**Kick-off: hotel delivery robot**

Our customer leases service robots to hotels and repairs them in its own workshops. It needs an indoor robot that takes room-service orders from kitchen to guest room by lift, without staff. Its technicians must reach the fuses and drive electronics after taking off one cover.

Volume is 2,000 a year. This is a middle-priced product: cost matters, but so does a robot standing idle.

**Cargo**
- Two levels, 10 kg on each. Each takes a box 300 wide, 350 deep and 250 mm high, or two orders side by side behind their own powered doors.
- Doors open within 3 s and press with no more than 20 N at their closing edge.
- Doors stay locked without power and resist an 80 N pull at any corner. Staff must be able to free them with a dead battery.
- A spilled 0.33 litre drink stays inside its level.

**Getting about**
- 0.8 m/s, on carpet and tile, fully laden.
- 1:12 ramps, 5 mm door strips and 30 mm lift gaps, forwards and backwards.
- Turns on the spot within a 0.7 m circle.
- At most 650 long, 550 wide and 1,250 mm high, and 60 kg empty.
- Sees people and obstacles ahead and to both sides, and stair edges ahead.

**Safety**
- An emergency stop ends all powered motion. The laden robot then stops within 0.5 m on the level, and must not run away on a ramp.
- A 100 N horizontal push at 1 m height, from any side, should not tip it over when empty.
- All circuits stay below 60 V DC.

**Power**
- 9 hours between charges at 60 W average, from a 48 V supply.
- It backs onto the customer's existing wall dock: 54.6 V, 2 A, through two level contacts 135 and 155 mm above the floor.

Guests and staff use a touchscreen while standing. Processes, suppliers and construction are open.

# The design

I start with the worst case on the floor. Empty, I allow 48 kg; with 20 kg of cargo it is 68 kg. On a 1:12 ramp that pulls back with 68 × 9.81 × 0.083 = 55 N. On 165 mm wheels this is 55 × 0.0825 / 2 = 2.3 N m a wheel, and 0.8 m/s is 93 rpm. A 6.5 inch hub motor gives 5 N m rated and 12 N m peak at that speed with no gearbox, so I buy two.

The turning circle decides where they go. With the drive axle at the rear, near x = -182, the front corners would sweep a radius of about 455 mm, a circle of 0.9 m. With the axle near the middle, the furthest rear corner is about 310 mm away, so the robot turns in 0.62 m. The price is castors at both ends.

**Keeping the drive wheels on the floor**

Six wheels on a rigid base won't do: one drive wheel over a dip hangs in the air. Sprung drive wheels between fixed castors would stay down, but the springs alone would set their load, and cargo would only press on the castors. So each side gets a rocker, with the drive wheel 95 mm behind its pivot and a front castor ahead of it. Cargo then loads the wheel too. The rear castors are fixed to the base.

Going forward, the castor touches the floor 51 mm ahead of the pivot, so the wheel would take only 51/146, or 35%, of the rocker's load. A spring damper pushes on a horn 60 mm above the pivot. Its preload of 110 N moves 110 × 60 / 146 = 45 N from the castor to the wheel. I estimate that the drive wheels then carry half of the empty weight. The rocker swings 4.5 degrees each way, 7.5 mm at the wheel.

Both rockers turn on one 16 mm stainless axle, held in two clamped supports. Even if half of the laden weight, 334 N, stood on one drive wheel, 76 mm outside its support, the axle's bending stress from that load alone would be 334 × 76 / 402 = 63 MPa. The rockers are 6 mm laser-cut steel with turned hubs welded in.

**A slot through the body**

A scanner needs a clear view ahead and to both sides. On the head it would miss luggage and feet, so I put it low in the nose and open a slot from 208 to 233 mm above the floor. The upper body stands on six short posts, all within the scanner's blind quarter, which leaves a view of 270 degrees. Two short-range cameras and two sonars in the nose cover low objects. A depth camera in a pod under the screen looks 30 degrees down for stair edges.

Above the slot, three plates on four 20 × 20 aluminium posts make the cargo frame. A welded frame would need a jig and straightening; here the plates are laser-cut, and cross pins in the posts set the heights of the middle plate and hinges. Floor and middle plates are 3 mm steel for stiffness. I still allow 2 mm for the middle plate's sag over the lower doors. The deck, top plate and electrics panel are aluminium.

Each level has a moulded liner 350 wide and 285 mm high at its mouth, and a sill that continues the floor to the doors. A foam seal and a 15 mm lip make them one tray. The ramp sets the lip's height: nose-down on 1:12, a 5 mm lip would hold back a strip only 5 / 0.083 = 60 mm long, or 0.05 litre, where 15 mm holds about 15 × 180 / 2 × 350 mm = 0.47 litre. On the level the liner's floor holds about 1.2 litres below the lip and the sill about 0.8. The door panels start 20 mm above the cargo floor, to swing clear of the lip. A lift-out divider makes two bays; it ends 16 mm under the liner's top, so that it can be lifted over the lip.

**Doors that wrap round a corner**

Shutters would need tracks and a place to store the curtain, in a body 471 mm wide. Plain edge hinges would drive the curved leaf into the side of the body. I choose cranked arms that reach round the side shell's edge, so that the leaf swings 110 degrees and stands beside the body.

A 22 mm gear motor turns each 6 mm hinge shaft at 50 degrees a second: 2.2 s, plus about 0.15 s for the bolt. On a 1:12 slope a 0.9 kg leaf, with its centre some 150 mm out, needs 0.9 × 9.81 × 0.083 × 0.15 = 0.11 N m; the motor is rated at 0.9. A clutch slips at 1.5 N m, which is 1.5 / 0.277 = 5.4 N at the free edge.

Holding doors shut by motor would fail with the battery. A sprung solenoid bolt drops through a steel striker on each leaf instead. Four knobs behind a rear hatch draw the bolts by cable, and a sprung pin sets the freed leaf ajar. A thin open leaf would twist when pulled at a corner and drag its striker off the bolt, so the inner panel is bonded all round to the skin as a closed box.

**Making 2,000 a year**

The covers curve in two directions and need bosses and ribs, so they are injection moulded in ABS, with walls of about 3 mm. The door skins wrap from front to side and leave their moulds at 45 degrees, which frees both faces. Liner, sill and divider serve both levels. Eight hinge arms a robot, 16,000 a year, justify a zinc die. Brackets and plates are cut and bent without tools of their own. The bumper is moulded in EPDM and bonded on over a bought switch strip.

**Power and wiring**

The battery is 48 V, 12 Ah: 576 Wh / 60 W = 9.6 h. It hangs under the base, far back, against a push from behind. A chopper acts from 57 V, to keep the supply under 60 V when the wheels brake. Fuses, power board, wheel driver and brake relays share one panel behind the lower rear shell, which comes off by four screws. Cable trunks climb behind the rear posts through grommets. The motor leads have slack at the rockers.

The stop button's first contact cuts the 12 V to door motors, latches and relay coils; its second removes the wheel driver's enable. The dropped relays short the hub motors' windings, which brakes them without a friction brake.

Assembly runs upward: base, running gear, battery, nose and deck; then the cargo frame with its electrics, hinges and head; then liners and trim, side shells, leaves, skirt and rear shells. A damaged leaf is changed whole, by four screws from behind. The battery comes out from below, which is a workshop job.

**Against the brief**

The model that follows doesn't yet have the wider stance with its ballast, the wheel brakes, the larger battery or the fans' feed through the stop button; all four hold up its release.

- Size: met, 547 × 471 × 1,097 mm within 650 × 550 × 1,250. Turning circle: met, 0.62 m against 0.7.
- Mass: 48 kg allowed, under the limit of 60; to be weighed.
- Box size: met, with the divider out; over the lip 285 - 15 = 270 mm stay free for a 250 mm box. The liner is still 343 mm wide at its back, for 300, and a box 350 deep ends near x = 190, where the shut leaves start beyond 200. Two orders: met, in bays about 170 mm wide, each with its own door.
- 10 kg a level: to be tested.
- Door time: met, about 2.4 s of 3. Edge force: met by the clutch setting, 5.4 N of 20.
- Locked without power: met. Freed with a dead battery: met, but staff need a hex key for the hatch's two screws. 80 N pull: to be tested; I estimate 95 N at the bottom corner.
- Spill: met, about 2 litres on a level floor and 0.47 litre nose-down on a 1:12 ramp, for a drink of 0.33.
- Speed and ramp torque: met on tile, 93 rpm against the motor's 180 and 2.3 N m against 5; with ballast to 60 kg empty it is 2.3 × 80 / 68 = 2.7 N m. That leaves 2 × 2.3 / 0.0825 = 56 N for rolling drag on carpet, which has to be measured. Grip on carpet and tile: to be tested.
- 30 mm gap: a 75 mm castor sinks only 3 mm; to be tested.
- 5 mm strip: to be tested, and doubtful backwards. I estimate that the laden robot needs a friction of 0.46 there, against 0.35 forwards. If the tyres slip, stronger damper springs must shift load onto them from the castors.
- Sensing ahead and to the sides: 270 degrees by layout. Stair edges: to be tested; the camera should see the floor from 0.6 m on.
- Emergency stop: cuts both wheel motors, the four door motors and the four latches; the cabin fans run on, though the brief wants all powered motion ended, so their 12 V must pass through the button too. Stopping distance: to be tested, about 0.25 m estimated.
- Ramp without power: missed. I expect it to creep at about 0.1 m/s, not hold. With no friction brake it could roll into someone, so both drive wheels need spring-applied brakes that hold it laden on 1:12, with a hand release so that staff can still push it away. Each must hold at least the 2.7 N m above. Their room at the hub motors, the release and their power have to be worked out: held off, they draw on the 60 W.
- 100 N push: missed. From behind, the front castors touch about 151 mm ahead of the centre of mass, so 471 × 0.151 / 1.0 = 71 N is the most it can take; I expect 65 N. From the front, with the rear castors swung forward, it is at most 471 × 0.153 / 1.0 = 72 N. Sideways it is 70 to 85 N. A longer and wider stance would cost the slim body, but a falling robot can injure a guest. The castors must stand further out and ballast go low into the base: at the full 60 kg the tipping edge must lie 100 × 1.0 / 589 = 0.17 m from the centre of mass on every side, plus what the springs give away, with turning circle and stopping distance worked out again.
- Under 60 V: met on charge, 54.6 V; under hard braking to be tested. 9 hours: 9.6 h with a new battery at 60 W, which leaves little for ageing; to be checked with the wheel brakes, since 576 / 9 = 64 W is the most it can give on average. Once 6% of its capacity is gone it misses the 9 hours, so a larger battery must find room. Dock: met, strips at 135 and 155 mm.
- One-cover access: met. Touchscreen: met, 10.1 inch, sloped, its middle about 1,036 mm up.
- Lifts: the radios are on board; the link to a hotel's lift control has yet to be worked out.
- Price: not costed; that must be done for 2,000 a year before release.

design.py (build123d, millimetres) builds the pieces and their assembly, and ends with product, the parts list, where each made piece names the folder of its shop programs. Its other words: bodies: what moves as one, the first standing still; joins: how the copies of a body hold; joints: a tree, each at 0 in the pose drawn; stops: copies that meet at the end of a range; loops: pins that close a linkage; followers: pushed along until they touch; rolls: how it runs on the floor; springs: their two ends; cables: drawn only; order: each copy with the way it comes from, and how far; show: about six seconds of the product at work; along: threaded on before the wire is fixed; carries: the load of its use; yearly: how many are made in a year; spec: the ratings, loads, sizes and flows of such a product; drives: what moves each axis; tools: tool points with their payload. Part 1 of 5:

FILE: design.py
"""Hotel delivery robot: two cargo levels behind four powered doors, on a sprung differential drive. X forward, Y left, Z up."""
import math
from bisect import bisect
from functools import cache

from build123d import *


# ================================================================ sizes: outer shape
WALL, THIN_WALL, DRAFT, BOSS_DRAFT = 3, 2.5, 1, 0.6
ROOT_R, SMALL_ROOT_R = 1.5, 0.75  # inside corners of the mouldings: between walls; at ribs and round the screws' seats
FAR = 1400  # reach of trimming solids
HULL = [  # z, rear, front, half width
    (0, -278, 257, 233), (220, -278, 257, 233), (575, -258, 256, 233), (760, -245, 251, 232), (830, -240, 245, 229),
    (885, -236, 236, 222), (941, -234, 222, 209), (1010, -232, 200, 194), (1200, -230, 160, 170)]
NECK = [(800, -228, 248, 196), (885, -201, 236, 192), (960, -170, 216, 190), (1060, -114, 188, 184), (1200, -56, 160, 168)]
SHOULDER_Z, SHOULDER_H = 842, 50  # the ledge between hull and neck
SWEEP_X, SWEEP_L, SWEEP_H, SWEEP_FADE = -20, 160, 125, 300  # the ledge sweeps up into the head
SHOULDER_LEVELS = [0, 110, 220, 330, 440, 540, 630, 700, 755, 790, 815, 830, *range(838, 899, 6), 906, 920, 945, 985, 1040, 1110, 1200]
HULL_LEVELS = [0, 100, 200, 300, 400, 490, 570, 640, 700, 750, *range(795, 1021, 45)]
SCREEN_X, SCREEN_Z, SCREEN_TILT = 78, 1036, 28
COWL = [  # height over the screen's plane, rear, front, half width
    (-80, -188, 196, 206), (-60, -186, 192, 206), (-40, -179, 184, 204), (-22, -165, 172, 201), (-9, -147, 153, 196), (0, -127, 127, 188)]
COWL_DEPTH, COWL_Z = 68, 941  # its lower edge: parallel to the screen behind, level over the doors
GLASS_L, GLASS_W, GLASS_T = 244, 364, 1.5  # thickness with its tape
TAPE_L, TAPE_W, TAPE_R, TAPE_T = 214, 326, 60, 0.4
VIEW_L, VIEW_W = 136, 217  # lit area of a 10.1 inch 16:10 panel
SEAM, DOOR_GAP = 1, 3
SEAM_X, SEAM_KNEE, SEAM_KNEE_R, SEAM_TOP_X = 105, 830, 120, 155
BEVEL_W, BEVEL_DEPTH = 30, 1.5  # of the side shells, along the doors' seam
REAR_SEAM_Y = 140
TONGUE_Y, TONGUE_T, TONGUE_GAP, TONGUE_LEVELS = 121, 1.8, 0.4, range(175, 826, 50)  # the side shells' lap under the rear shells
SHELL_PEG_Y, SHELL_PEG_Z, SHELL_PEG_L, SHELL_PEG_HOLE = 130, (200, 380, 560, 630, 800), 7, 7.5  # the rear shells' pegs, which lock that lap
SHELL_RIB_H, SHELL_RIB_T, RIB_DRAFT = 6, 1.7, 0.5
SIDE_RIBS = [((-130, -130), (70, 825)), ((10, 10), (242, 825)), ((-210, 98), (120, 120)), *[((-210, 50), (z, z)) for z in (254, 410, 568, 700)]]  # x and z spans
REAR_RIB_Y, REAR_RIB_Z = 114, ((190, 350, 490, 575), (605, 720, 825))  # two upright ribs from the first height to the last, cross ribs at the others
SKIRT = [(22, 7), (29, 1.2), (125, -2)]  # z, and how far it lies inside the hull
SKIRT_COVE = 7
SKIRT_TOP, HEEL_TOP, HEEL_X, HEEL_RAMP = 58, 118, -205, 45
BUMPER_Z, BUMPER_TOP, BUMPER_X, BUMPER_RAMP, BUMPER_T = 31, 81, 125, 35, 5
STRIP_Z, STRIP_H, STRIP_T, STRIP_X = 46, 14, 2.5, 150
BEAD_T, BEAD_WEB = 1.5, 10  # the bumper's bead, and the free web on each side that lets it press the switch strip
SLOT_Z, SLOT_TOP, SLOT_END = 208, 233, -75
BAND_Z, BAND_TOP, BAND_RING, BAND_SAG = 567, 589, 36, 2  # BAND_SAG: how far a full upper level bends the middle plate
DOOR_SPANS = [(SLOT_TOP, BAND_Z - BAND_SAG - 2 * SEAM), (BAND_TOP + 2 * SEAM, COWL_Z - DOOR_GAP)]
POD_W, POD_H, POD_BACK, POD_FRONT, POD_R = 172, 54, 192, 252, 9
POD_PANE_W, POD_PANE_H, PANE_T, POD_SCREW_Y = 146, 30, 2, 59
EYE_X, EYE_Y, EYE_Z, EYE_SPLAY, EYE_W, EYE_H = 247, 68, 181, 12, 47, 19  # camera windows in the nose
SONAR_X, SONAR_Y, SONAR_Z, SONAR_PITCH, SONAR_D = 238, 101, 119, 28, 10
HATCH_W, HATCH_H, HATCH_Z, HATCH_R = 116, 90, 505, 15
VENT_L, VENT_W, VENT_PITCH, INLET_Z = 44, 4, 10, 210

# ================================================================ sizes: chassis, all of them
PLATE_T, SHEET_T, EDGE_BREAK = 3, 2, 0.5
CLEAR = {2.5: 2.9, 3: 3.4, 3.5: 4.5, 4: 4.5, 5: 5.5, 6: 6.6}  # ISO 273 medium; wider for the 3.5 screws, whose bosses stray
BOSS_D, PILOT_D = 6.4, 2.9  # for 3.5 thread-forming screws
CLINCH = {4: 5.4, 5: 6.4}  # holes for self-clinching nuts
WHEEL_D, WHEEL_W, TRACK, RIM_D = 165, 44, 380, 135
HUB_PCD, HUB_FLANGE = 36, 9  # four M6 on the hub motor's flange
CASTOR_D, CASTOR_W, CASTOR_H, CASTOR_TRAIL, CASTOR_PLATE, CASTOR_HOLES = 75, 25, 100, 24, (60, 60, 2.5), (48, 48)
BASE_Z, BASE_REAR, BASE_FRONT, BASE_HALF = CASTOR_H, -268, 219, 205
BASE_TOP = BASE_Z + PLATE_T
ARM_Y, ARM_T, ARM_SWING = 135, 6, 4.5  # each swing arm is a rocker, which shares its load between a drive wheel and a front castor
FRONT_CASTOR, REAR_CASTOR, CASTOR_DRIFT = (170, ARM_Y), (-182, 144), 4  # a front castor moves back as it drops
SUPPORT_H, SUPPORT_FOOT, SUPPORT_BLOCK, SUPPORT_HOLES, SUPPORT_CLAMP = 27, (48, 16, 8), (25, 16, 44), 38, (7, 39.5)  # shaft support SK16
PIVOT_X, PIVOT_Z, PIVOT_D, PIVOT_SEAT = 95, BASE_Z - SUPPORT_H, 16, 18
ARM_HUB_D, ARM_HUB_SHOULDER, ARM_HUB_L, BUSH_FLANGE, END_PLAY = 26, 28, 40, 1, 0.3
AXLE_L, AXLE_PLAY, AXLE_GROOVE, AXLE_GROOVE_W, CIRCLIP_T, SHIM_T = 320, 0.04, 15.2, 1.1, 1, 1  # DIN 471 groove
SEAT_TONGUE, SEAT_TOP = (24, 5), BASE_Z + ARM_T  # the arm's tongue, which locates the castor's seat for welding
ARM_BACK = [(198, 113, 3), (160, 126, 20), (117, 126, 10), (109, 92, 5), (24, 92, 8), (11, 142, 9), (-7, 142, 9), (-11, 112, 8), (-27, 102, 14)]
ARM_BELLY = [(-27, 55, 26), (106, 51, 22)]
DAMPER_X, DAMPER_Z, DAMPER_L, DAMPER_PIN, HORN_PIN = 92, 133, 90, 10, 8
CHANNEL_W, CHANNEL_H, CHANNEL_X, CHANNEL_SCREW_X = 40, 41, (62, 104), (69, 96)
SPRING_SEATS, SPRING_D, SPRING_WIRE, SPRING_FREE, SPRING_RATE = (16, 64), 25, 3.5, 53, 22  # with it the drive wheels carry half of the empty weight
ARM_WAYS = [(0, 135.5, 60, 27), (125, ARM_Y, 42, 12), (170.5, ARM_Y, 71, 66)]  # in the base plate, for horn, neck and castor seat: x, y, length, width
ARCH_REAR, ARCH_FRONT, ARCH_Y = -94, 88, 164  # wheel arches in the base plate
BATTERY, BATTERY_X = (150, 240, 62), -115  # it lies lengthwise, far back, against a push from behind
BOX_L, BOX_W, BOX_H, BOX_LIP, BOX_HOLES = 158, 248, 68, 20, (180, 140)
PAD_L, PAD_W, PAD_R, PAD_FREE, PAD_PITCH = 80, 120, 6, 6, 140
SIDE_PAD, SIDE_PAD_FREE, SIDE_PAD_Z = (100, 18, 3), 3, 18
POST, SLOT_W, SLOT_LIP, SLOT_ROOM, SLOT_DEPTH, POST_CORE, POST_TAP = 20, 6.2, 1.8, 11, 6.5, 4.2, 15  # 20 series profile, slot 6
POST_PIN_D, POST_PIN_L, POST_PIN_HOLE = 3, 16, 3.5  # pins across the posts, which set the heights of middle plate and hinges
CHASSIS_POSTS = [(x, side * y) for x, y in ((50, 105), (-115, 170), (-185, 181)) for side in (1, -1)]
SPACER_L, STANDOFF_L = 40, 8
DECK_Z, DECK_REAR, DECK_FRONT, DECK_HALF = BASE_TOP + SPACER_L, -236, 229, 112
DECK_TOP = DECK_Z + PLATE_T
DECK_SPACERS = [(x, side * y) for x, y in ((165, 72), (-108, 104), (-210, 104)) for side in (1, -1)]
COMPUTER_X, COMPUTER, COMPUTER_HOLES = 55, (120, 130, 40), (90, 120)
CONTROL_X, CONTROL_BOARD = -195, (70, 100)
BOARD_T, BOARD_EDGE, BOARD_SPAN = 1.6, 4.5, 100
LIDAR_X, LIDAR_BASE, LIDAR_D, LIDAR_H, LIDAR_HOLES = 182, 60, 50, 86, 44
LIDAR_PLATE_SCREWS = [(x, side * LIDAR_HOLES / 2) for x in (124, 143) for side in (1, -1)]
SERVICE_X, SERVICE_HALF = 106, 68  # the notch in the slot cover that the computer lifts into
LIDAR_WALL = [(-78, 224), (58, 121), (146, 30)]  # the wall that closes the slot, inside the scanner's blind quarter
EYE_CAMERA, EYE_CAMERA_BACK, EYE_CAMERA_HOLES = (46, 20, 16), 21, 30
USB_C, PLUG_SLOT = (8.34, 2.56, 6.7), (16, 12)  # the cameras' USB-C socket, and the open slot that clears a plug's 12.35 x 6.5 grip
WAY_X, WAY_L, WAY_W = -108, 24, 100  # cable way through the deck; the battery's lead comes up under it
BUMPER_WAY_X, BUMPER_WAY_Y, BUMPER_WAY_D = 200, 32, 9  # passes a JST PH plug of two ways
TRUNK_X, TRUNK_L, TRUNK_W = -220, 30, 150  # cable way through the floor plate
CONTACT_Z, CONTACT_BLOCK, CONTACT_STRIP, CONTACT_PITCH, CONTACT_HOLES, CONTACT_SCREW_Y = 145, (104, 42, 13), (70, 10), 20, 40, 44
SWITCH_Y, SWITCH_D = 80, 16
DOCK_SENSOR_Y, DOCK_SENSOR_L = 108, 16
SMALL_GROMMET, LARGE_GROMMET, WIDE_GROMMET, GROMMET_LIP, WAY_R = 12, 20, 25, 2, 5  # their holes, the thickness of their flanges; corners of the cable ways
STUD_COLLAR, STUD_TAB, BASE_TAB = 2, (24, 33), (20, 30)  # snap studs, and the tabs that carry their grommets
CLIP_T, CLIP_LEG = 1.2, 8  # nylon P-clips: the band, and from the cable's side to the screw
MOTOR_LEAD_D, MOTOR_WAY, MOTOR_CLIP, LATCH_LEAD_D, LATCH_CLIP = 5, (-52, 116), (-122, 124), 3, (48, 95)
NOSE_STUDS, NOSE_SCREWS = ([(x, side * y, z) for side in (1, -1)] for x, y, z in ((237, 45, 121), (189, 190, 182)))  # a driver reaches the screws over the tyres
SKIRT_SCREWS = [(200, 0), (-251, 0), *[(x, side * y) for x, y in ((120, 195), (-100, 148)) for side in (1, -1)]]
COVER_SCREWS = [(x, side * 95) for x in (125, -15) for side in (1, -1)]
RANGER_X, RANGER_Y, RANGER = 98, 211, (52, 26, 4)

# ================================================================ sizes: body, all of them
FLOOR_Z, MIDDLE_Z, TOP_Z = SLOT_TOP, BAND_TOP - PLATE_T, 893
SILL_H, TRIM_INSET, RIM_GAP, BROW_TOP = 8, 6, 0.3, COWL_Z - 5
SILL_LIP_H, SILL_LIP_T, SILL_LIP_INSET = 15, 2, 10  # sill and liner are one tray, which holds 0.47 litre nose-down on a 1:12 ramp
SEAL_W, SEAL_FREE, SEAL_GAP, SEAL_HALF = 5, 4, 3, 222.5
LEVELS = [z + PLATE_T + SILL_H for z in (FLOOR_Z, MIDDLE_Z)]  # the two cargo floors
CEILING = TOP_Z - LEVELS[1]  # over each sill
PLATE_FRONT, PLATE_HALF, PLATE_R, FLOOR_REAR = 243, 220, 125, -250
FLOOR_OUTLINE = [(PLATE_FRONT, PLATE_HALF, PLATE_R), (-170, PLATE_HALF, 30), (FLOOR_REAR + 2 * PLATE_T, 160, 30)]
FRONT_POST, REAR_POST, REAR_POST_TOP = (50, 195), (-187, 75), 846
POST_FACE = REAR_POST[0] + POST / 2
MIDDLE_SCREW_Z, MIDDLE_TAB_H, TOP_SCREW_Z = 568, 30, 832
LINER_W, LINER_H, LINER_R, LINER_BACK, LINER_MOUTH, LINER_DRAFT = 350, 285, 25, -170, 102, 0.75
LINER_SCREW_Z, LINER_GATE_Z = (60, 200), 125
TOP_OUTLINE = [(222, 203, 110), (41, 203, 4), (41, 168, 5), (-115, 168, 20)]
JAMB = [(223, -SILL_H), (223, 205), (210, LINER_H + WALL + 2)]
DIVIDER_T, DIVIDER_FRONT, DIVIDER_LIFT, GUIDE_H, GUIDE_PITCH, RIB_T = 4, 222, SILL_LIP_H, 6, 6.4, 1.8
FAN, FAN_T, FAN_HOLES, FAN_Z = 60, 15, 50, 170
BASE_STUDS = [(ARCH_FRONT + BASE_TAB[0] / 2, BASE_HALF, 120), (-115, BASE_HALF, 120)]
SHELL_STUDS = [(10, BASE_HALF, 254), (-130, BASE_HALF, 254), (10, BASE_HALF, MIDDLE_SCREW_Z), (-130, BASE_HALF, MIDDLE_SCREW_Z), (82, 185, 913), (-40, 170, 913)]
LUG_Y, LUG_Z, LUG_W, LUG_T, LUG_EDGE = 208, -8, 24, 1.8, 7  # the side shells' lugs, screwed to the hinge brackets; LUG_Z: from the hinge's middle
REAR_SCREWS = [(x, side * y, z) for x, y, z in ((FLOOR_REAR, 100, 255), *[(POST_FACE - POST, REAR_POST[1], z) for z in (540, 630, 812)]) for side in (1, -1)]
BAY_HALF, BAY_BOTTOM, BAY_TOP, BAY_SCREW_Z, BAY_WINDOW = 122, 243, 506, (255, 488), (40, 70)  # the electrics panel, behind the lower rear shell
LEDGE_W, LEDGE_X, LEDGE_LIP = 140, -249, 18  # its top flange, and the lip that the hatch is screwed to
POWER_AT, POWER_BOARD = (-72, 340), (100, 144)  # places on the panel as seen from behind: to the right, and height
DRIVER_AT, DRIVER, DRIVER_HOLES = (72, 341), (97, 150, 31), (60, 140)
BRAKE_AT, BRAKE_BOARD = (72, 451), (64, 76)
RESISTOR_AT, RESISTOR, RESISTOR_HOLES, RESISTOR_FOOT, RESISTOR_TAG = (-100, 462), (16, 50, 16), (21.4, 39.7), 2, 10
HATCH_SCREWS = [(LEDGE_X, side * 48, 519) for side in (1, -1)]
RELEASE_X, RELEASE_Y, RELEASE_D, FERRULE_L = -238, (12, 36), 5, 8  # the latches' release knobs, which hang under that flange behind the hatch
BOWDEN_D, BOWDEN_R, LEVER_Z = 3, 40, 11  # their cables, the one bend in each, and where they meet the latches
SILL_SCREWS = [(x, side * y) for x, y in ((122, 165), (205, 95)) for side in (1, -1)]
BAND_SCREWS = [(234, 0), (135, 207), (135, -207)]
HEADER_SCREWS = [(x, side * y) for x, y in ((140, 86), (170, 140)) for side in (1, -1)]
BROW_SCREWS = [(150, 135), (150, -135)]
POD_FEET = [(176, 62), (176, -62)]
DOOR_BOARD, DOOR_BOARD_AT = (100, 76), (-70, 90)
LAMP, LAMP_X, LAMP_LEAD_Y = (12, 240, 5), 111, 105
POD_CAMERA, POD_CAMERA_HOLES, POD_CAMERA_TILT = (90, 18, 16), 60, 30  # it looks down, and sees the floor and its edges from 0.6 m on
CAMERA_ARM_W, CAMERA_ARM_Z, CAMERA_ARM_L, CAMERA_ARM_RISE = 76, -14, 21, 29
HEAD_WAY_Y, HEAD_WAY_Z, HEAD_ARCH = 45, 930, (112, 16)  # the head is set down with its arches over the release cables
TRUNK_WAYS, SHELF_Z, SHELF_SCREW_Z = (-HEAD_WAY_Y, 0, HEAD_WAY_Y), 680, 21
STOP_X, STOP_RISE, STOP_TILT, STOP_W, STOP_SCREWS = -164, 43, 25, 60, [(-130, 22), (-130, -22)]  # square to the neck, so that a press bears down too
CARRIER_DEPTH, CARRIER_U, CARRIER_HALF, CARRIER_LEG, CARRIER_FOOT = 30, (-126, 78), 150, 170, 20
COWL_SCREWS = [(u, side * 140) for u in (-85, 62) for side in (1, -1)]
DISPLAY, DISPLAY_HOLES = (150, 230, 10), (110, 200)
TAIL_WAY = (6, 30)  # the notch beside the display for the touch sensor's flat tail
TAPE_WINDOW = (DISPLAY[0] + 2 * TAIL_WAY[0] + 2, DISPLAY[1] + 6, 4)
TABLET_U, TABLET, TABLET_HOLES = -50, (72, 110, 20), (62, 100)
ANTENNA, ANTENNAS = (70, 16, 0.5), [(-104, 0), (-10, 158), (-10, -158)]
ANTENNA_W = -GLASS_T - WALL - ANTENNA[2]
SPEAKER, SPEAKER_HOLES, SPEAKER_Y, SPEAKER_Z = (50, 32, 18), 60, 42, 1005

# ================================================================ sizes: door mechanism, all of them
HINGE_X, HINGE_Y, HINGE_Z, DOOR_SWING = 80, 216, 160, 110  # HINGE_Z: middle of the hinge over the cargo floor
DOOR_DRAW = 45  # skins and panels leave their moulds, and are screwed, in this direction
HINGE_ARM_Z, HINGE_ARM_H, HINGE_ARM_T, HINGE_HUB = 40, 20, 6, 12
CRANK_L, CRANK_ANGLE, CRANK_RUN = 33, -100, 100
FOOT_SEAT, FOOT_ENDS, FOOT_SCREWS = 239, (52, 23), (42, 28)
FOOT_WELL_W, FOOT_WELL_DEPTH, FOOT_HOLE = 18, 30, 3.6  # ISO 273 coarse in the arms, where the play round the screws sets the gaps
INSERT_D, INSERT_L, INSERT_BOSS_D, INSERT_BOSS_H = 4, 6, 8.5, 7  # M3 heat-set inserts in the wells of the door's panel
SHAFT_D, SHAFT_PLAY, SHAFT_ENDS, BUSH_SEAT, PIN_D = 6, 0.04, (-78, 62), 8, 2
SHAFT_FLAT, SHAFT_FLAT_L, SHAFT_GROOVE, E_CLIP_T, LEAD_IN = 0.45, 4, 5, 0.7, 0.4  # DIN 6799 groove
PIN_HEADING = 135  # pins and set screw look past the bracket's web, where a press and a key reach them
EAR_Z = HINGE_ARM_Z + HINGE_ARM_H / 2 + 1.3  # bush flange and end play
EAR_W, EAR_REACH, E_CLIP_Z = 16, 18, EAR_Z + PLATE_T + 0.4
BRACKET_SCREW_Z, BRACKET_PIN_Z = (15, -70), -28
MOTOR_Z, MOTOR_D, MOTOR_L, MOTOR_PCD, MOTOR_PILOT = -95, 22, 68, 17, 12
MOTOR_PLATE_HALF, MOTOR_PLATE_SCREWS = 14, [(-7, -21), (7, -21)]  # from the hinge's axis
CLUTCH_Z, CLUTCH_L, CLUTCH_PIN_Z, CLUTCH_SCREW, CLUTCH_PIN_HOLE = -89, 23, -71, 3.5, 2.3  # the shaft's wider hole leaves the leaf 6 degrees of free swing
KNEE_L, KNEE_ANGLE, PEG_R, PEG_D, PEG_H = 20, -130, 16, 5, 4  # pegs on the hinge arms, which stop the open door on the bracket's ears
PANEL_DEPTH, PANEL_GAP, PANEL_X, PANEL_Y, PANEL_Z = 17, WALL + 0.2, 124, 18, (SILL_LIP_H + 5, 240)  # the panel's rim stands one bond line off the skin, its lower edge clear of the sill's lip
PANEL_SCREWS = [(s, z) for s in (30, -125) for z in (34, 218)]
STRIKER_SEATS, STRIKER_REACH, STRIKER_TOP, STRIKER_SCREW_Z = ((-108, 228), (-102, 207)), 58, 292, (277, 251)
STRIKER_L, STRIKER_W, STRIKER_HEAD, STRIKER_FOOT, RAMP_L, RAMP_ANGLE = 70, 32, 28, 48, 16, 30  # the ramp lifts the bolt as the door shuts
STRIKER_WINDOW, BOLT_PLAY = (9, 12), 0.5
MAGNET_D, MAGNET_T, MAGNET_REACH, HALL = 6, 1, 22, (14, 10, 4)
DOOR_STOP_D, DOOR_STOP_H, DOOR_STOP_Y = 6, (3, 2), 12  # a leaf is driven 1 past flush onto them, while its bolt moves; the lower doors stand further from their sill
EJECTOR, EJECTOR_Y, EJECTOR_PIN, EJECTOR_OUT, EJECTOR_RANGE = (34, 7, 28), 13, 4, 4, (-2, 10)  # its two sprung pins set an unbolted leaf ajar
EJECTOR_TIP_X = (253.3, 231.8)
BOLT_D, BOLT_OUT, BOLT_STROKE, LATCH_HOLES = 6, 10.5, 10, 26

# ================================================================ sizes: where the plugs stand on the boards
POWER_PLUGS = {"battery": (36, 0), "driver": (36, -22), "computer": (38, 56), "controller": (44, -46), "strips": (-40, -31), "socket": (-40, -52),
               "switch": (-20, 63), "left doors": (-43, 14), "right doors": (-43, -14), "stop": (-43, 35), "head": (-40, 53), "brake": (40, 40)}
DRIVER_PLUGS = {"supply": (180, 23, 13), "bus": (180, 46, 13), "resistor": (180, -24, 13), "left motor": (-90, -20, 15), "right motor": (-90, -6, 15),  # wall, place along it, height
                "left phases": (90, 18, 20), "enable": (90, 0, 20), "right phases": (90, -18, 20)}
CONTROL_PLUGS = {"power": (-28, -24), "driver": (-28, 1), "bumper": (-28, 32), "left sonar": (-28, 17), "right sonar": (-12, -42), "left ranger": (10, 42),
                 "right ranger": (10, -42), "computer": (26, 0), "left dock": (-10, 42), "right dock": (27, -33)}
DOOR_PLUGS = {"bus": (-42, 0), "fan": (-42, 20), "lamp": (-42, -20), "motor 0": (42, 13), "motor 1": (42, -13), "latch 0": (-12, 31), "latch 1": (-12, -31),
              "shut 0": (10, 31), "shut 1": (10, -31)}
BRAKE_PLUGS = {"left phases": (21, 18), "right phases": (21, -18), "coils": (-12, 0), "enable": (21, 0)}

SIDES = {"left": 1, "right": -1}
UP, DOWN, FORE, AFT = Vector(0, 0, 1), Vector(0, 0, -1), Vector(1, 0, 0), Vector(-1, 0, 0)
SCREEN = Plane((SCREEN_X, 0, SCREEN_Z)).rotated((0, SCREEN_TILT, 0))
BAY = Plane((POST_FACE - POST - PLATE_T, 0, 0), (0, -1, 0), AFT)
STANDING, HANGING = (Align.CENTER, Align.CENTER, Align.MIN), (Align.CENTER, Align.CENTER, Align.MAX)


# ================================================================ places worked out from the sizes
def sin(degrees):
    return math.sin(math.radians(degrees))


def cos(degrees):
    return math.cos(math.radians(degrees))


def tan(degrees):
    return math.tan(math.radians(degrees))


def heading(degrees):
    return Vector(cos(degrees), sin(degrees))


def grid(length, width, x=0, y=0):
    return [(x + i * length / 2, y + j * width / 2) for i in (1, -1) for j in (1, -1)]


def board_holes(size, x=0, y=0):
    """One in each corner; a long board has two more at its middle."""
    length, width = size[0] - 2 * BOARD_EDGE, size[1] - 2 * BOARD_EDGE
    return grid(length, width, x, y) + [(x + way * length / 2, y) for way in (1, -1) if width > BOARD_SPAN]


def crease(x):
    """Height of the cowl's sloping lower edge."""
    return SCREEN_Z - COWL_DEPTH / cos(SCREEN_TILT) - (x - SCREEN_X) * tan(SCREEN_TILT)


def on_door(across, along, z, side=1):
    """A point of a door, measured across and along its draw."""
    p = heading(DOOR_DRAW) * along + heading(DOOR_DRAW + 90) * across
    return Vector(p.X, side * p.Y, z)


def eye_plane(side):
    return Plane((EYE_X, side * EYE_Y, EYE_Z), heading(side * EYE_SPLAY + 90), heading(side * EYE_SPLAY))


def damper_stroke(swing):
    horn = Vector(HORN[0] - PIVOT_X, 0, HORN[1] - PIVOT_Z).rotate(Axis.Y, swing)
    return (horn - Vector(DAMPER_X - PIVOT_X, 0, DAMPER_Z - PIVOT_Z)).length - DAMPER_L


def on_striker(level, side, reach, z):
    across, along = STRIKER_SEATS[level]
    return on_door(across, along - reach, LEVELS[level] + z, side)


def bolt_place(level, side):
    return on_striker(level, side, STRIKER_REACH, CEILING)


def hall_place(level, side):
    return on_striker(level, side, MAGNET_REACH, CEILING + PLATE_T)


def pod_camera_seat():
    """On the outer face of the pod bracket's tilted arm."""
    look, rise = FORE.rotate(Axis.Y, POD_CAMERA_TILT), UP.rotate(Axis.Y, POD_CAMERA_TILT)
    bend_axis = Vector(POD_BACK - PLATE_T + CAMERA_ARM_L, 0, COWL_Z + CAMERA_ARM_Z + PLATE_T)
    return Plane(bend_axis + look * 2 * PLATE_T + rise * CAMERA_ARM_RISE, (0, 1, 0), look)


def stop_seat():
    """On the outer face of the stop bracket's leaning flange."""
    look, rise = AFT.rotate(Axis.Y, STOP_TILT), UP.rotate(Axis.Y, STOP_TILT)
    return Plane(Vector(STOP_X, 0, TOP_Z + 3 * PLATE_T) + look * 2 * PLATE_T + rise * STOP_RISE, (0, 1, 0), look)


def bay_seat(spot, x=BAY.x_dir):
    return Plane(BAY.from_local_coords(spot), x, AFT)


def ejector_seat(level):
    """Under the ceiling, with the pins' tips on the inside of the shut leaves."""
    return Plane((EJECTOR_TIP_X[level] - EJECTOR_OUT - EJECTOR[2], 0, LEVELS[level] + CEILING - EJECTOR[1] / 2), (0, 1, 0), FORE)


def latch_screws(level):
    return [(p.X, p.Y + way * LATCH_HOLES / 2) for p in (bolt_place(level, 1), bolt_place(level, -1)) for way in (1, -1)]


def stud_seat(stud, facing):
    """The outer face of the tab that a snap stud goes into."""
    return Vector(stud) - heading(facing) * (STUD_COLLAR + GROMMET_LIP)


def clip_screws(place, d):
    return [(place[0], side * (place[1] - d / 2 - CLIP_LEG)) for side in (1, -1)]


CREASE_X = (crease(0) - COWL_Z) / tan(SCREEN_TILT)
HORN = (DAMPER_X - DAMPER_L, DAMPER_Z)
SUPPORT_Y, SHIM_Y = ARM_Y - ARM_HUB_L / 2 - BUSH_FLANGE - END_PLAY - SUPPORT_FOOT[1] / 2, ARM_Y + ARM_HUB_L / 2 + BUSH_FLANGE
SUPPORT_SCREWS, BOX_SCREWS = grid(SUPPORT_HOLES, 2 * SUPPORT_Y, PIVOT_X), grid(*BOX_HOLES[::-1], BATTERY_X)
CHANNEL_SCREWS = [(x, side * ARM_Y) for x in CHANNEL_SCREW_X for side in (1, -1)]
LEAD_WAYS = [(WAY_X, 0), *[(MOTOR_WAY[0], side * MOTOR_WAY[1]) for side in (1, -1)]]
CHARGE_WAYS = [(BASE_REAR + PLATE_T, CONTACT_HOLES / 2, CONTACT_Z + way * (CONTACT_PITCH / 2 - 1)) for way in (1, -1)]
BASE_NUTS = [*DECK_SPACERS, *SKIRT_SCREWS, *clip_screws(MOTOR_CLIP, MOTOR_LEAD_D)]
HINGE = Vector(HINGE_X, HINGE_Y)
POWER_SEAT, DRIVER_SEAT, BRAKE_SEAT, RESISTOR_SEAT = bay_seat(POWER_AT), bay_seat(DRIVER_AT), bay_seat(BRAKE_AT, UP), bay_seat(RESISTOR_AT)
DRIVER_SCREWS, RESISTOR_SCREWS = grid(*DRIVER_HOLES, *DRIVER_AT), grid(*RESISTOR_HOLES, *RESISTOR_AT)[::3]
COMPUTER_SCREWS = grid(*COMPUTER_HOLES, COMPUTER_X)
LEDGE_WAYS = [(TRUNK_X, y, BAY_TOP) for y in TRUNK_WAYS[1:]]
RELEASES = [(RELEASE_X, side * y, BAY_TOP - PLATE_T) for y in RELEASE_Y for side in (1, -1)]
SHELL_LUGS = [(FRONT_POST[0] + POST / 2 + PLATE_T, LUG_Y, floor + HINGE_Z + LUG_Z) for floor in LEVELS]
MIDDLE_PIN_Z = MIDDLE_Z + PLATE_T - MIDDLE_TAB_H - POST_PIN_D / 2
HINGE_PIN_Z = [floor + HINGE_Z + BRACKET_PIN_Z for floor in LEVELS]
FRONT_POST_PINS, REAR_POST_PINS = [(MIDDLE_PIN_Z, heading(90)), *[(z, FORE) for z in HINGE_PIN_Z]], [(MIDDLE_PIN_Z, FORE)]
SHAFT_HOLES = [(HINGE_ARM_Z, PIN_D), (-HINGE_ARM_Z, PIN_D), (CLUTCH_PIN_Z, CLUTCH_PIN_HOLE)]
MOTOR_SCREWS = [heading(45 + 90 * k) * MOTOR_PCD / 2 for k in range(4)]
CARRIER_LEG_X = [SCREEN.from_local_coords((u, 0, -CARRIER_DEPTH - 2 * PLATE_T)).X + way * 2 * PLATE_T for u, way in zip(CARRIER_U, (-1, 1))]  # outer faces
CARRIER_SCREWS = [(x + way * (PLATE_T + CARRIER_FOOT - 8), side * 72) for x, way in zip(CARRIER_LEG_X, (-1, 1)) for side in (1, -1)]
TOP_NUTS = [*BROW_SCREWS, *POD_FEET, *STOP_SCREWS, *CARRIER_SCREWS[:2], *clip_screws(LATCH_CLIP, LATCH_LEAD_D)]


# ================================================================ the sculpted forms that the covers are cut from
def ease(t):
    t = min(max(t, 0), 1)
    return t * t * (3 - 2 * t)


def between(rows, at):
    """The sizes at any station of a table, on fair curves through its rows."""
    k = min(max(bisect([r[0] for r in rows], at) - 1, 0), len(rows) - 2)
    before, a, b, after = rows[max(k - 1, 0)], rows[k], rows[k + 1], rows[min(k + 2, len(rows) - 1)]
    step = b[0] - a[0]
    t = (at - a[0]) / step
    return [a[i] + (b[i] - a[i]) * t * t * (3 - 2 * t)
            + step * t * (1 - t) * ((1 - t) * (b[i] - before[i]) / (b[0] - before[0]) - t * (after[i] - a[i]) / (after[0] - a[0]))
            for i in range(1, len(a))]


def oval_point(turn, rear, front, half, inset=0):
    """A point of the robot's plan, a superellipse of power four."""
    r = (cos(turn) ** 4 + sin(turn) ** 4) ** -0.25
    return Vector((front + rear) / 2 + ((front - rear) / 2 - inset) * r * cos(turn), (half - inset) * r * sin(turn))


def ring(point, count=40):
    return Wire([Edge.make_spline([point(180 + 360 * k / count) for k in range(count)], periodic=True, parameters=list(range(count + 1)))])


def plan(z, inset=0, of=None):
    """The hull's outline at height z, or that of the height 'of' laid at z."""
    return ring(lambda turn: oval_point(turn, *between(HULL, z if of is None else of), inset) + UP * z)


def skin(point, levels, count, inset, bottom, top):
    """A solid lofted through rings of the surface point(turn, level), moved in along its normals."""
    def inside(turn, level):
        normal = (point(turn + 0.1, level) - point(turn - 0.1, level)).cross(point(turn, level + 0.01) - point(turn, level - 0.01))
        p = point(turn, level) - normal.normalized() * inset
        return Vector(p.X, p.Y, {levels[0]: bottom, levels[-1]: top}.get(level, p.Z))
    return Solid.make_loft([ring(lambda turn: inside(turn, level), count) for level in levels])


def hull_point(turn, z):
    return oval_point(turn, *between(HULL, z)) + UP * z


def rear_x(y, z, inset=0):
    rear, front, half = between(HULL, z)
    return (front + rear) / 2 - ((front - rear) / 2 - inset) * (1 - (y / (half - inset)) ** 4) ** 0.25


def flank_y(x, z):
    rear, front, half = between(HULL, z)
    return half * (1 - ((2 * x - front - rear) / (front - rear)) ** 4) ** 0.25


def tongue_x(z):
    """The outer face of a side shell's lap."""
    return rear_x(REAR_SEAM_Y, z, WALL + TONGUE_GAP)


def shoulder_point(turn, level):
    share = min(ease(2 * level / SHOULDER_Z - 1), ease((HULL[-1][0] - level) / SWEEP_FADE))
    z = level + SWEEP_H * ease((hull_point(turn, SHOULDER_Z).X - SWEEP_X) / SWEEP_L) * share
    wide, narrow = hull_point(turn, z), oval_point(turn, *between(NECK, max(z, NECK[0][0]))) + UP * z
    return wide + (narrow - wide) * ease((level - SHOULDER_Z) / SHOULDER_H)


def cowl_point(turn, level):
    height, *sizes = between([(k, *row) for k, row in enumerate(COWL)], level)
    return oval_point(turn, *sizes) + UP * height


@cache
def hull(inset=0):
    return skin(hull_point, HULL_LEVELS, 40, inset, HULL_LEVELS[0], HULL_LEVELS[-1])


@cache
def shouldered_hull(inset=0):
    return skin(shoulder_point, SHOULDER_LEVELS, 56, inset, SHOULDER_LEVELS[0], SHOULDER_LEVELS[-1])


@cache
def cowl_form(inset=0):
    form = skin(cowl_point, [k / 2 for k in range(2 * len(COWL) - 1)], 40, inset, COWL[0][0], -inset)
    return form & slab(z=(-FAR, -GLASS_T - inset)) if inset else form


def skirt_form(inset=0):
    """Outside, its foot is bevelled; inside, the wall runs into the floor in one cove."""
    if not inset:
        return Solid.make_loft([plan(z, gap, 0) for z, gap in SKIRT], ruled=True)
    (floor, _), (_, knee_gap), (top, top_gap) = SKIRT
    r = SKIRT_COVE + WALL - inset
    cove = [plan(floor + inset + r * (1 - cos(turn)), knee_gap + inset + r * (1 - sin(turn)), 0) for turn in range(0, 89, 11)]
    return Solid.make_loft(cove) + Solid.make_loft([cove[-1], plan(top, top_gap + inset, 0)], ruled=True)


def tray_form(closed, rim, gap, inset=0, of=BAND_TOP, radius=0, lean=0):
    """A drafted tray that follows the hull at a gap, from its closed face to its rim. radius: round the closed face. lean: more draft, about the wall's middle."""
    way, depth = math.copysign(1, rim - closed), abs(rim - closed)
    more = depth / 2 * tan(lean)
    form = Solid.make_loft([plan(closed + way * inset, gap + inset + depth * tan(1.5 * DRAFT) + more, of), plan(rim + way * inset, gap + inset - more, of)], ruled=True)
    return form.fillet(radius, form.faces().sort_by(Axis.Z)[0 if way > 0 else -1].edges()) if radius else form


def band_form(inset=0, **more):
    return tray_form(BAND_Z, BAND_TOP, -0.5, inset, **more)


def sill_form(inset=0, **more):
    return tray_form(SILL_H, RIM_GAP, TRIM_INSET, inset, **more)


def header_form(inset=0, **more):
    return tray_form(LEVELS[0] + CEILING, BAND_Z - RIM_GAP, TRIM_INSET, inset, radius=ROOT_R + WALL - inset, **more)


def brow_form(inset=0):
    return tray_form(BROW_TOP, TOP_Z + PLATE_T + RIM_GAP, TRIM_INSET + 1, inset, None, ROOT_R + WALL - inset)


def pod_form(inset=0):
    with BuildPart() as form:
        with BuildSketch(Plane.XY.offset(-inset)):
            SlotOverall(POD_W - 2 * inset, POD_H - 2 * inset)
        extrude(amount=POD_FRONT - POD_BACK, taper=DRAFT)
        fillet(form.edges().group_by(Axis.Z)[-1], POD_R - inset)
    return form.part


def liner_form(inset=0):
    with BuildPart() as form:
        with BuildSketch(Plane.YZ.offset(LINER_MOUTH + inset)):
            with Locations((0, LINER_H / 2)):
                RectangleRounded(LINER_W + 2 * (WALL - inset), LINER_H + 2 * (WALL - inset), LINER_R + WALL - inset)
        extrude(amount=LINER_BACK - LINER_MOUTH, taper=LINER_DRAFT)
        fillet(form.edges().group_by(Axis.X)[0], 12 - inset)
    return form.part


def contact_block_form(inset=0):
    length, width, height = CONTACT_BLOCK
    with BuildPart() as form:
        with BuildSketch(Plane.XY.offset(-inset)):
            RectangleRounded(length - 2 * inset, width - 2 * inset, 7 - inset)
        extrude(amount=height, taper=DRAFT)
        fillet(form.edges().group_by(Axis.Z)[-1], 3.5 - inset)
    return form.part


def eye_pocket(side, grow=0):
    with BuildPart() as pocket:
        with BuildSketch(eye_plane(side).offset(-grow)):
            SlotOverall(EYE_W + 1 + 2 * grow, EYE_H + 1 + 2 * grow)
        with BuildSketch(eye_plane(side).offset(24)):
            SlotOverall(EYE_W + 17 + 2 * grow, EYE_H + 17 + 2 * grow)
        loft()
    return pocket.part


def panel_room(level, inset=0):
    """The part of a door that its inner panel covers; its top and bottom are drafted along the draw."""
    low, high = (LEVELS[level] + z for z in PANEL_Z)
    near, far = FOOT_SEAT - 100, FOOT_SEAT + 100
    lean = 100 * tan(DRAFT)
    wedge = profile([(near, low + inset + lean), (far, low + inset - lean), (far, high - inset + lean), (near, high - inset - lean)])
    return wedge.rotate(Axis.Z, DOOR_DRAW) & slab(x=(PANEL_X + inset, FAR), y=(PANEL_Y + inset, FAR))


@cache
def panel_form(level, inset=0):
    """A tray with round corners, open toward the door's skin."""
    form = (panel_room(level, inset) - hull(PANEL_DEPTH - inset)).solid()
    floor = form.faces().filter_by(GeomType.PLANE, reverse=True)[0]
    return form.fillet(ROOT_R + THIN_WALL - inset, [edge for edge in form.edges() if floor.distance_to(edge) < 0.1])


def panel_seats(level):
    """Where the inner panel's screw wells meet the bosses of the skin."""
    seats = []
    for across, z in PANEL_SCREWS:
        line = [oval_point(k / 4, *between(HULL, LEVELS[level] + z), PANEL_DEPTH - 3.5) for k in range(360)]
        p = min(line, key=lambda p: abs(p.dot(heading(DOOR_DRAW + 90)) - across))
        seats.append(on_door(across, round(p.dot(heading(DOOR_DRAW)) + THIN_WALL), LEVELS[level] + z))
    return seats


# ================================================================ features that many pieces share
def slab(x=(-FAR, FAR), y=(-FAR, FAR), z=(-FAR, FAR)):
    return Solid.make_box(x[1] - x[0], y[1] - y[0], z[1] - z[0], Plane((x[0], y[0], z[0])))


def outline(corners):
    """A face from corners (x, y) or (x, y, radius)."""
    face = Face(Wire.make_polygon([c[:2] for c in corners]))
    if face.normal_at().Z < 0:
        return outline(corners[::-1])
    for x, y, radius in (c for c in corners if len(c) == 3):
        face = face.fillet_2d(radius, [face.vertices().sort_by_distance((x, y, 0))[0]])
    return face


def both_sides(corners):
    return [*corners, *[(x, -y, *radius) for x, y, *radius in corners[::-1]]]


def profile(corners, y=(-FAR, FAR)):
    """An outline (x, z), as seen from the side, run through the robot."""
    return Solid.extrude(Plane.XZ.offset(-y[0]) * outline(corners), (0, y[1] - y[0], 0))


def rod(at, way, d, length, draft=0):
    plane = Plane(at, z_dir=way)
    return Solid.make_cone(d / 2, d / 2 + length * tan(draft), length, plane) if draft else Solid.make_cylinder(d / 2, length, plane)


def pierce(d, points):
    """Round holes in the open sketch."""
    with Locations(*[tuple(p)[:2] for p in points]):
        Circle(d / 2, mode=Mode.SUBTRACT)


def window(x, y, length, width, radius=WAY_R):
    with Locations((x, y)):
        RectangleRounded(length, width, radius, mode=Mode.SUBTRACT)


def vents(z, rows, columns=2):
    with Locations((0, z)), GridLocations(VENT_L + 8, VENT_PITCH, columns, rows):
        SlotOverall(VENT_L, VENT_W)


def bosses(seats, way, within):
    """Cored bosses for thread-forming screws, from their seats to the wall that 'within' ends in."""
    for at in seats:
        add((rod(at, way, BOSS_D, 45, BOSS_DRAFT) - rod(at, way, PILOT_D, 45, -BOSS_DRAFT)) & within)


def blade(root, way, width, height, depth):
    """A rib or lug that tapers from its root along 'way'; width is level, height upright."""
    plane, less = Plane(root, UP.cross(way), way), 2 * depth * tan(RIB_DRAFT)
    return Solid.make_loft([Wire.make_rect(width, height, plane), Wire.make_rect(width - less, height - less, plane.offset(depth))], ruled=True)


def shell_ribs(blades, cored=()):
    """Ribs that follow the inside of the hull. cored: what is left free for the bosses' core pins."""
    web = (blades[0].fuse(*blades[1:]) & hull(WALL * 0.7)) - hull(WALL + SHELL_RIB_H)
    add(web - cored if cored else web)


def well_form(at, way, depth, screw, inset=0):
    form = rod(Vector(at) + way * inset, way, 2 * (screw + SMALL_ROOT_R + THIN_WALL - inset), depth + 2 * inset, DRAFT)
    return form.fillet(SMALL_ROOT_R, form.faces().sort_by(Axis(at, way))[0].edges()) if inset else form


def wells(seats, way, depth, screw, trim=None, blend=None):
    """Sunk screw seats: cups that reach from the wall, 'depth' away, to what the piece is screwed to. blend: the open part, if their roots are rounded."""
    cups = [well_form(at, way, depth - 1, screw) for at in seats]
    add([trim(cup) for cup in cups] if trim else cups)
    if blend:
        fillet(blend.edges(Select.NEW), ROOT_R)
    add([well_form(at, way, depth, screw, THIN_WALL) for at in seats], mode=Mode.SUBTRACT)
    add([rod(at, way, screw + 1, THIN_WALL) for at in seats], mode=Mode.SUBTRACT)


def bend(edge, width, t, length, angle=90, holes=(), corner=0):
    """A bend of inner radius t and its flat leg. edge: on the inner face, y outward. holes: (across, along, d). Gives the leg's far edge, on its outer face."""
    hinge = Axis(edge.origin + edge.z_dir * t, edge.x_dir)
    section = Face(Wire.make_polygon([edge.from_local_coords((x, 0, z)) for x, z in ((-width / 2, 0), (width / 2, 0), (width / 2, -t), (-width / 2, -t))]))
    inward = edge.z_dir * cos(angle) - edge.y_dir * sin(angle)
    leg = Plane(hinge.position - inward * t, edge.x_dir, inward)
    tip = (corner,) if corner else ()
    add([Solid.revolve(section, angle, hinge), Solid.extrude(leg * outline([(-width / 2, 0), (width / 2, 0), (width / 2, length, *tip), (-width / 2, length, *tip)]), -inward * t)])
    for across, along, d in holes:
        add(rod(leg.from_local_coords((across, along, 0)), -inward, d, t), mode=Mode.SUBTRACT)
    return Plane(leg.from_local_coords((0, length, -t)), -edge.x_dir, -inward)


def tab(x, y, z, t, facing, width, height, holes=(), way=UP, corner=3, relief=True):
    """A square flange on a level sheet whose underside is at z. (x, y): the middle of its outer face; height: over all; holes: (point, d)."""
    out = heading(facing)
    edge = Plane(Vector(x, y, z + t * (way.Z > 0)) - out * 2 * t, out.cross(way), way)
    if relief:
        half = width / 2
        notch = [(-half - t, -t), (-half, -t), (-half, 0), (half, 0), (half, -t), (half + t, -t), (half + t, height + t), (-half - t, height + t)]
        add(Solid.extrude(edge * outline(notch), -way * t), mode=Mode.SUBTRACT)
    spots = [(edge.to_local_coords(Vector(p)), d) for p, d in holes]
    return bend(edge, width, t, height - 2 * t, holes=[(p.X, p.Z - t, d) for p, d in spots], corner=corner)


def plug_slot(edge, depth):
    """Opens a flange from its far edge to a socket that lies 'depth' in from it."""
    half, floor = PLUG_SLOT[0] / 2, -depth - PLUG_SLOT[1] / 2
    add(Solid.extrude(edge * outline([(-half, 0), (-half, floor, 3), (half, floor, 3), (half, 0)]), -edge.z_dir * PLATE_T), mode=Mode.SUBTRACT)


def stud_tab(stud, facing, z, way=UP):
    seat = stud_seat(stud, facing)
    tab(seat.X, seat.Y, z, PLATE_T, facing, *STUD_TAB, [(seat, SMALL_GROMMET)], way)


def shell_tabs(studs, z, way):
    for x, y, height in studs:
        for side in (1, -1):
            stud_tab((x, side * y, height), side * 90, z, way)


def mirrored(piece, about=Plane.XZ):
    with BuildPart() as other:
        add(piece.mirror(about))
    return other.part


# ================================================================ outer covers
def skirt_line(lift=0):
    """The top edge of the black skirt, from the rear to the front."""
    line = [(-FAR, HEEL_TOP), (HEEL_X - HEEL_RAMP, HEEL_TOP), (HEEL_X, SKIRT_TOP), (BUMPER_X, SKIRT_TOP), (BUMPER_X + BUMPER_RAMP, BUMPER_TOP), (FAR, BUMPER_TOP)]
    return [(x, z + lift) for x, z in line]


def pod_room(gap):
    with BuildPart() as room:
        with BuildSketch(Plane.YZ.offset(POD_BACK - 2 * SEAM - gap)), Locations((0, COWL_Z)):
            SlotOverall(POD_W + 2 * gap, POD_H + 2 * gap)
        extrude(amount=POD_W)
    return room.part


def seam_bevel():
    """What is cut from a left shell's edge beside the doors."""
    edge = SEAM_X - DOOR_GAP / 2
    lean = math.degrees(math.atan2(SEAM_TOP_X - SEAM_X, COWL_Z - SEAM - SEAM_KNEE))
    start = SEAM_KNEE - SEAM_KNEE_R * tan(lean / 2)

    def section(z):
        arc = min(max(z - start, 0), SEAM_KNEE_R * sin(lean))
        x = edge + SEAM_KNEE_R - math.sqrt(SEAM_KNEE_R ** 2 - arc ** 2) + max(z - start - arc, 0) * tan(lean)
        low, high = Vector(x, flank_y(x, z) - BEVEL_DEPTH, z), Vector(x - BEVEL_W, flank_y(x - BEVEL_W, z), z)
        a, b, out = low + (low - high) * 0.3, high + (high - low) * 0.5, Vector(0, BEVEL_W, 0)
        return Wire.make_polygon([a, b, b + out, a + out])
    return Solid.make_loft([section(z) for z in range(SLOT_TOP - 10, COWL_Z + 20, 20)])


def shell_tongue():
    def section(y, outer, inner):
        return Wire.make_polygon([*[(tongue_x(z) + outer, y, z) for z in TONGUE_LEVELS], *[(tongue_x(z) + inner, y, z) for z in TONGUE_LEVELS[::-1]]])
    tapers = [(y, (y - REAR_SEAM_Y) * tan(BOSS_DRAFT)) for y in (TONGUE_Y, REAR_SEAM_Y + 12)]
    lap = Solid.make_loft([section(y, -more, TONGUE_T + more) for y, more in tapers], ruled=True)
    return (lap + Solid.extrude(Face(section(REAR_SEAM_Y, -1, 1)), (0, 6, 0))) & hull(WALL / 3)

@cache
def left_shell_moulding():
    edge, top, out = SEAM_X - DOOR_GAP / 2, COWL_Z - SEAM, Vector(0, 1, 0)
    rim = [*skirt_line(SEAM)[:3], (edge, SKIRT_TOP + SEAM), (edge, SLOT_Z), (SLOT_END, SLOT_Z, 8), (SLOT_END, SLOT_TOP, 8), (edge, SLOT_TOP),
           (edge, SEAM_KNEE, SEAM_KNEE_R), (SEAM_TOP_X - DOOR_GAP / 2, top), (CREASE_X, top), (-FAR, crease(-FAR) - SEAM)]
    studs = BASE_STUDS + SHELL_STUDS
    with BuildPart() as shell:
        add(shouldered_hull() & profile(rim, (REAR_SEAM_Y, FAR)))
        add(shouldered_hull(WALL), mode=Mode.SUBTRACT)
        add(seam_bevel(), mode=Mode.SUBTRACT)
        add(shell_tongue())
        bosses(studs, out, shouldered_hull(WALL / 2))
        shell_ribs([blade((sum(x) / 2, HULL[0][3], sum(z) / 2), -out, x[1] - x[0] + SHELL_RIB_T, z[1] - z[0] + SHELL_RIB_T, 45) for x, z in SIDE_RIBS],
                   [rod(stud, out, BOSS_D - 1, 45) for stud in studs])
        add([slab((x, x + LUG_T), (y - LUG_EDGE, FAR), (z - LUG_W / 2, z + LUG_W / 2)) & hull(WALL * 0.7) for x, y, z in SHELL_LUGS])
    return shell.part


@cache
def make_left_shell():
    with BuildPart() as shell:
        add(left_shell_moulding())
        add([rod(lug, FORE, CLEAR[4], LUG_T) for lug in SHELL_LUGS], mode=Mode.SUBTRACT)
        add([rod((tongue_x(z) - WALL, SHELL_PEG_Y, z), FORE, SHELL_PEG_HOLE, 3 * WALL) for z in SHELL_PEG_Z], mode=Mode.SUBTRACT)
    return shell.part


def make_right_shell():
    return mirrored(make_left_shell())


def rear_shell(shell, low, high, ribs):
    half, front = REAR_SEAM_Y - SEAM, -40
    room = profile([(-FAR, low), (front, low), (front, min(high, crease(front) - SEAM)), (-FAR, min(high, crease(-FAR) - SEAM))], (-half, half))
    add(shouldered_hull() & room)
    add(shouldered_hull(WALL), mode=Mode.SUBTRACT)
    root = rear_x(0, ribs[0])
    shell_ribs([*[blade((root, side * REAR_RIB_Y, (ribs[0] + ribs[-1]) / 2), FORE, SHELL_RIB_T, ribs[-1] - ribs[0], 45) for side in (1, -1)],
                *[blade((root, 0, z), FORE, 2 * REAR_RIB_Y, SHELL_RIB_T, 45) for z in ribs[1:-1]]])
    fillet(shell.edges(Select.NEW), SMALL_ROOT_R)
    bosses([(tongue_x(z) + SHELL_PEG_L, side * SHELL_PEG_Y, z) for z in SHELL_PEG_Z if low < z < high for side in (1, -1)], AFT, hull(WALL * 0.7))


def make_lower_rear_shell():
    with BuildPart() as shell:
        rear_shell(shell, HEEL_TOP + SEAM, BAND_TOP, REAR_RIB_Z[0])
        with BuildSketch(Plane.YZ):
            with Locations((0, HATCH_Z)):
                RectangleRounded(HATCH_W + 2 * SEAM, HATCH_H + 2 * SEAM, HATCH_R + SEAM)
            with Locations((0, CONTACT_Z)):
                RectangleRounded(CONTACT_BLOCK[0] + 2 * SEAM, CONTACT_BLOCK[1] + 2 * SEAM, 8)
            with Locations((SWITCH_Y, CONTACT_Z), (-SWITCH_Y, CONTACT_Z)):
                Circle(SWITCH_D / 2 + 5)
            with Locations((DOCK_SENSOR_Y, CONTACT_Z), (-DOCK_SENSOR_Y, CONTACT_Z)):
                Circle(SWITCH_D / 2 + 2.5)
            vents(LEVELS[0] + FAN_Z, 5)
            vents(INLET_Z, 3)
        extrude(amount=-FAR, mode=Mode.SUBTRACT)
        wells(REAR_SCREWS[:4], AFT, 75, 5, lambda cup: cup & hull(WALL / 2), shell)
    return shell.part


def make_upper_rear_shell():
    with BuildPart() as shell:
        rear_shell(shell, BAND_TOP + SEAM, math.inf, REAR_RIB_Z[1])
        with BuildSketch(Plane.YZ):
            with Locations((0, stop_seat().offset(26).origin.Z)):
                Circle(23)
            vents(LEVELS[1] + FAN_Z, 5)
            vents(SPEAKER_Z, 3)
        extrude(amount=-FAR, mode=Mode.SUBTRACT)
        wells(REAR_SCREWS[4:], AFT, 75, 5, lambda cup: cup & hull(WALL / 2), shell)
    return shell.part


def make_service_hatch():
    with BuildPart() as hatch:
        with BuildSketch(Plane.YZ), Locations((0, HATCH_Z)):
            RectangleRounded(HATCH_W, HATCH_H, HATCH_R)
        extrude(amount=-FAR)
        add(hull(), mode=Mode.INTERSECT)
        add(hull(WALL), mode=Mode.SUBTRACT)
        wells(HATCH_SCREWS, AFT, 40, 5, lambda cup: cup & hull(WALL / 2))
    return hatch.part


def make_nose_cover():
    edge = SEAM_X - DOOR_GAP / 2 + SEAM  # the doors' seam runs on down to the skirt, so that nose and flanks leave their moulds
    with BuildPart() as nose:
        add(hull() & profile([(edge, SKIRT_TOP + SEAM), *skirt_line(SEAM)[3:], (FAR, SLOT_Z), (edge, SLOT_Z)]))
        add(hull(WALL), mode=Mode.SUBTRACT)
        for side in (1, -1):
            add(eye_pocket(side, THIN_WALL) & hull(WALL / 2))
            fillet(nose.edges(Select.NEW), ROOT_R)
            add(eye_pocket(side), mode=Mode.SUBTRACT)
        with BuildSketch(Plane.YZ):
            with Locations((EYE_Y, EYE_Z), (-EYE_Y, EYE_Z)):
                SlotOverall(EYE_W - 10, EYE_H - 8)
            with Locations((SONAR_Y, SONAR_Z), (-SONAR_Y, SONAR_Z)), GridLocations(SONAR_PITCH, 0, 2, 1):
                Circle(SONAR_D / 2 + 0.3)
        extrude(amount=FAR, mode=Mode.SUBTRACT)
        bosses([*NOSE_STUDS, *NOSE_SCREWS, (SONAR_X, SONAR_Y, SONAR_Z), (SONAR_X, -SONAR_Y, SONAR_Z)], FORE, hull(WALL / 2))
    return nose.part


def make_slot_cover():
    with BuildPart() as cover:
        add(Solid.extrude(Face(plan(SLOT_Z, WALL + 0.6)), DOWN * WALL) & slab(x=(SLOT_END - 8, FAR)))
        with BuildSketch(Plane.XY.offset(SLOT_Z)):
            with BuildLine():
                FilletPolyline(*both_sides(LIDAR_WALL), radius=12)
                offset(amount=1.1)
            make_face()
        extrude(amount=SLOT_TOP - SLOT_Z - SEAM, dir=UP, taper=DRAFT * 0.75)
        with BuildSketch(Plane.XY.offset(SLOT_Z)):
            with Locations((LIDAR_X, 0)):
                Circle(LIDAR_D / 2 + 1.5)
            with Locations(*CHASSIS_POSTS[:2]):
                RectangleRounded(POST + 2, POST + 2, 2.5)
            with Locations((RANGER_X, RANGER_Y), (RANGER_X, -RANGER_Y)):
                Circle(4)
            RectangleRounded(2 * SERVICE_X, 2 * SERVICE_HALF, WAY_R)
        extrude(amount=-WALL, mode=Mode.SUBTRACT)
        wells([(x, y, DECK_TOP) for x, y in COVER_SCREWS], UP, SLOT_Z - DECK_TOP, 4, blend=cover)
    return cover.part


def skirt_moulding():
    floor, sweep = SKIRT[0][0], 2 * CASTOR_TRAIL + CASTOR_D + 4
    with BuildPart() as skirt:
        add(skirt_form() & profile([*skirt_line(), (FAR, 0), (-FAR, 0)]))
        add(skirt_form(WALL), mode=Mode.SUBTRACT)
        with BuildSketch(Plane.XY.offset(floor)):
            with Locations(*both_sides([REAR_CASTOR])):
                Circle(sweep / 2)
            with Locations(*both_sides([(FRONT_CASTOR[0] - CASTOR_DRIFT / 2, ARM_Y)])):
                SlotOverall(sweep + CASTOR_DRIFT, sweep)
            with GridLocations(0, TRACK, 1, 2):
                RectangleRounded(WHEEL_D - 5, WHEEL_W + 12, 8)
        extrude(amount=WALL + ROOT_R, mode=Mode.SUBTRACT)
        wells([(x, y, BASE_Z) for x, y in SKIRT_SCREWS], DOWN, BASE_Z - floor, 4, blend=skirt)
    return skirt.part


def make_skirt():
    with BuildPart() as skirt:
        add(skirt_moulding())
        add(rod((BASE_FRONT, BUMPER_WAY_Y, STRIP_Z + STRIP_H / 2), FORE, BUMPER_WAY_D, 60), mode=Mode.SUBTRACT)  # for the bumper's lead
    return skirt.part


def bumper_form(proud):
    return Solid.make_loft([plan(z, gap - proud, 0) for z, gap in SKIRT[1:]], ruled=True)


def bumper_room():
    return profile([(BUMPER_X, BUMPER_Z), *skirt_line()[3:], (FAR, BUMPER_Z)])


def make_bumper():
    with BuildPart() as bumper:
        add(bumper_form(BUMPER_T) & bumper_room())
        add(bumper_form(BUMPER_T + BEAD_T) & bumper_room() & slab(z=(STRIP_Z, STRIP_Z + STRIP_H)))
        add(bumper_form(0), mode=Mode.SUBTRACT)
        add(bumper_form(STRIP_T + 0.2) & slab(x=(STRIP_X - 1, FAR), z=(STRIP_Z - BEAD_WEB, STRIP_Z + STRIP_H + BEAD_WEB)), mode=Mode.SUBTRACT)
    return bumper.part


def glass_outline(gap=0):
    return Face(ring(lambda turn: oval_point(turn, -GLASS_L / 2, GLASS_L / 2, GLASS_W / 2, -gap)))


def cowl_room():
    """All that lies over the cowl's lower edge, in the screen's coordinates."""
    return SCREEN.location.inverse() * profile([(FAR, COWL_Z), (CREASE_X, COWL_Z), (-FAR, crease(-FAR)), (FAR, crease(-FAR))])


def make_head_cowl():
    with BuildPart() as cowl:
        add(cowl_form() & cowl_room())
        add(cowl_form(WALL), mode=Mode.SUBTRACT)
        add(SCREEN.location.inverse() * pod_room(SEAM), mode=Mode.SUBTRACT)
        extrude(glass_outline(0.4), GLASS_T, DOWN, mode=Mode.SUBTRACT)
        with BuildSketch():
            RectangleRounded(DISPLAY[0] + 2, DISPLAY[1] + 2, 2)
            with Locations((DISPLAY[0] / 2, 0)):
                RectangleRounded(2 * TAIL_WAY[0], TAIL_WAY[1], 2)
        extrude(amount=-GLASS_T - WALL, mode=Mode.SUBTRACT)
        bosses([(u, v, -CARRIER_DEPTH) for u, v in COWL_SCREWS], UP, slab(z=(-FAR, -GLASS_T - WALL / 2)))
    return cowl.part
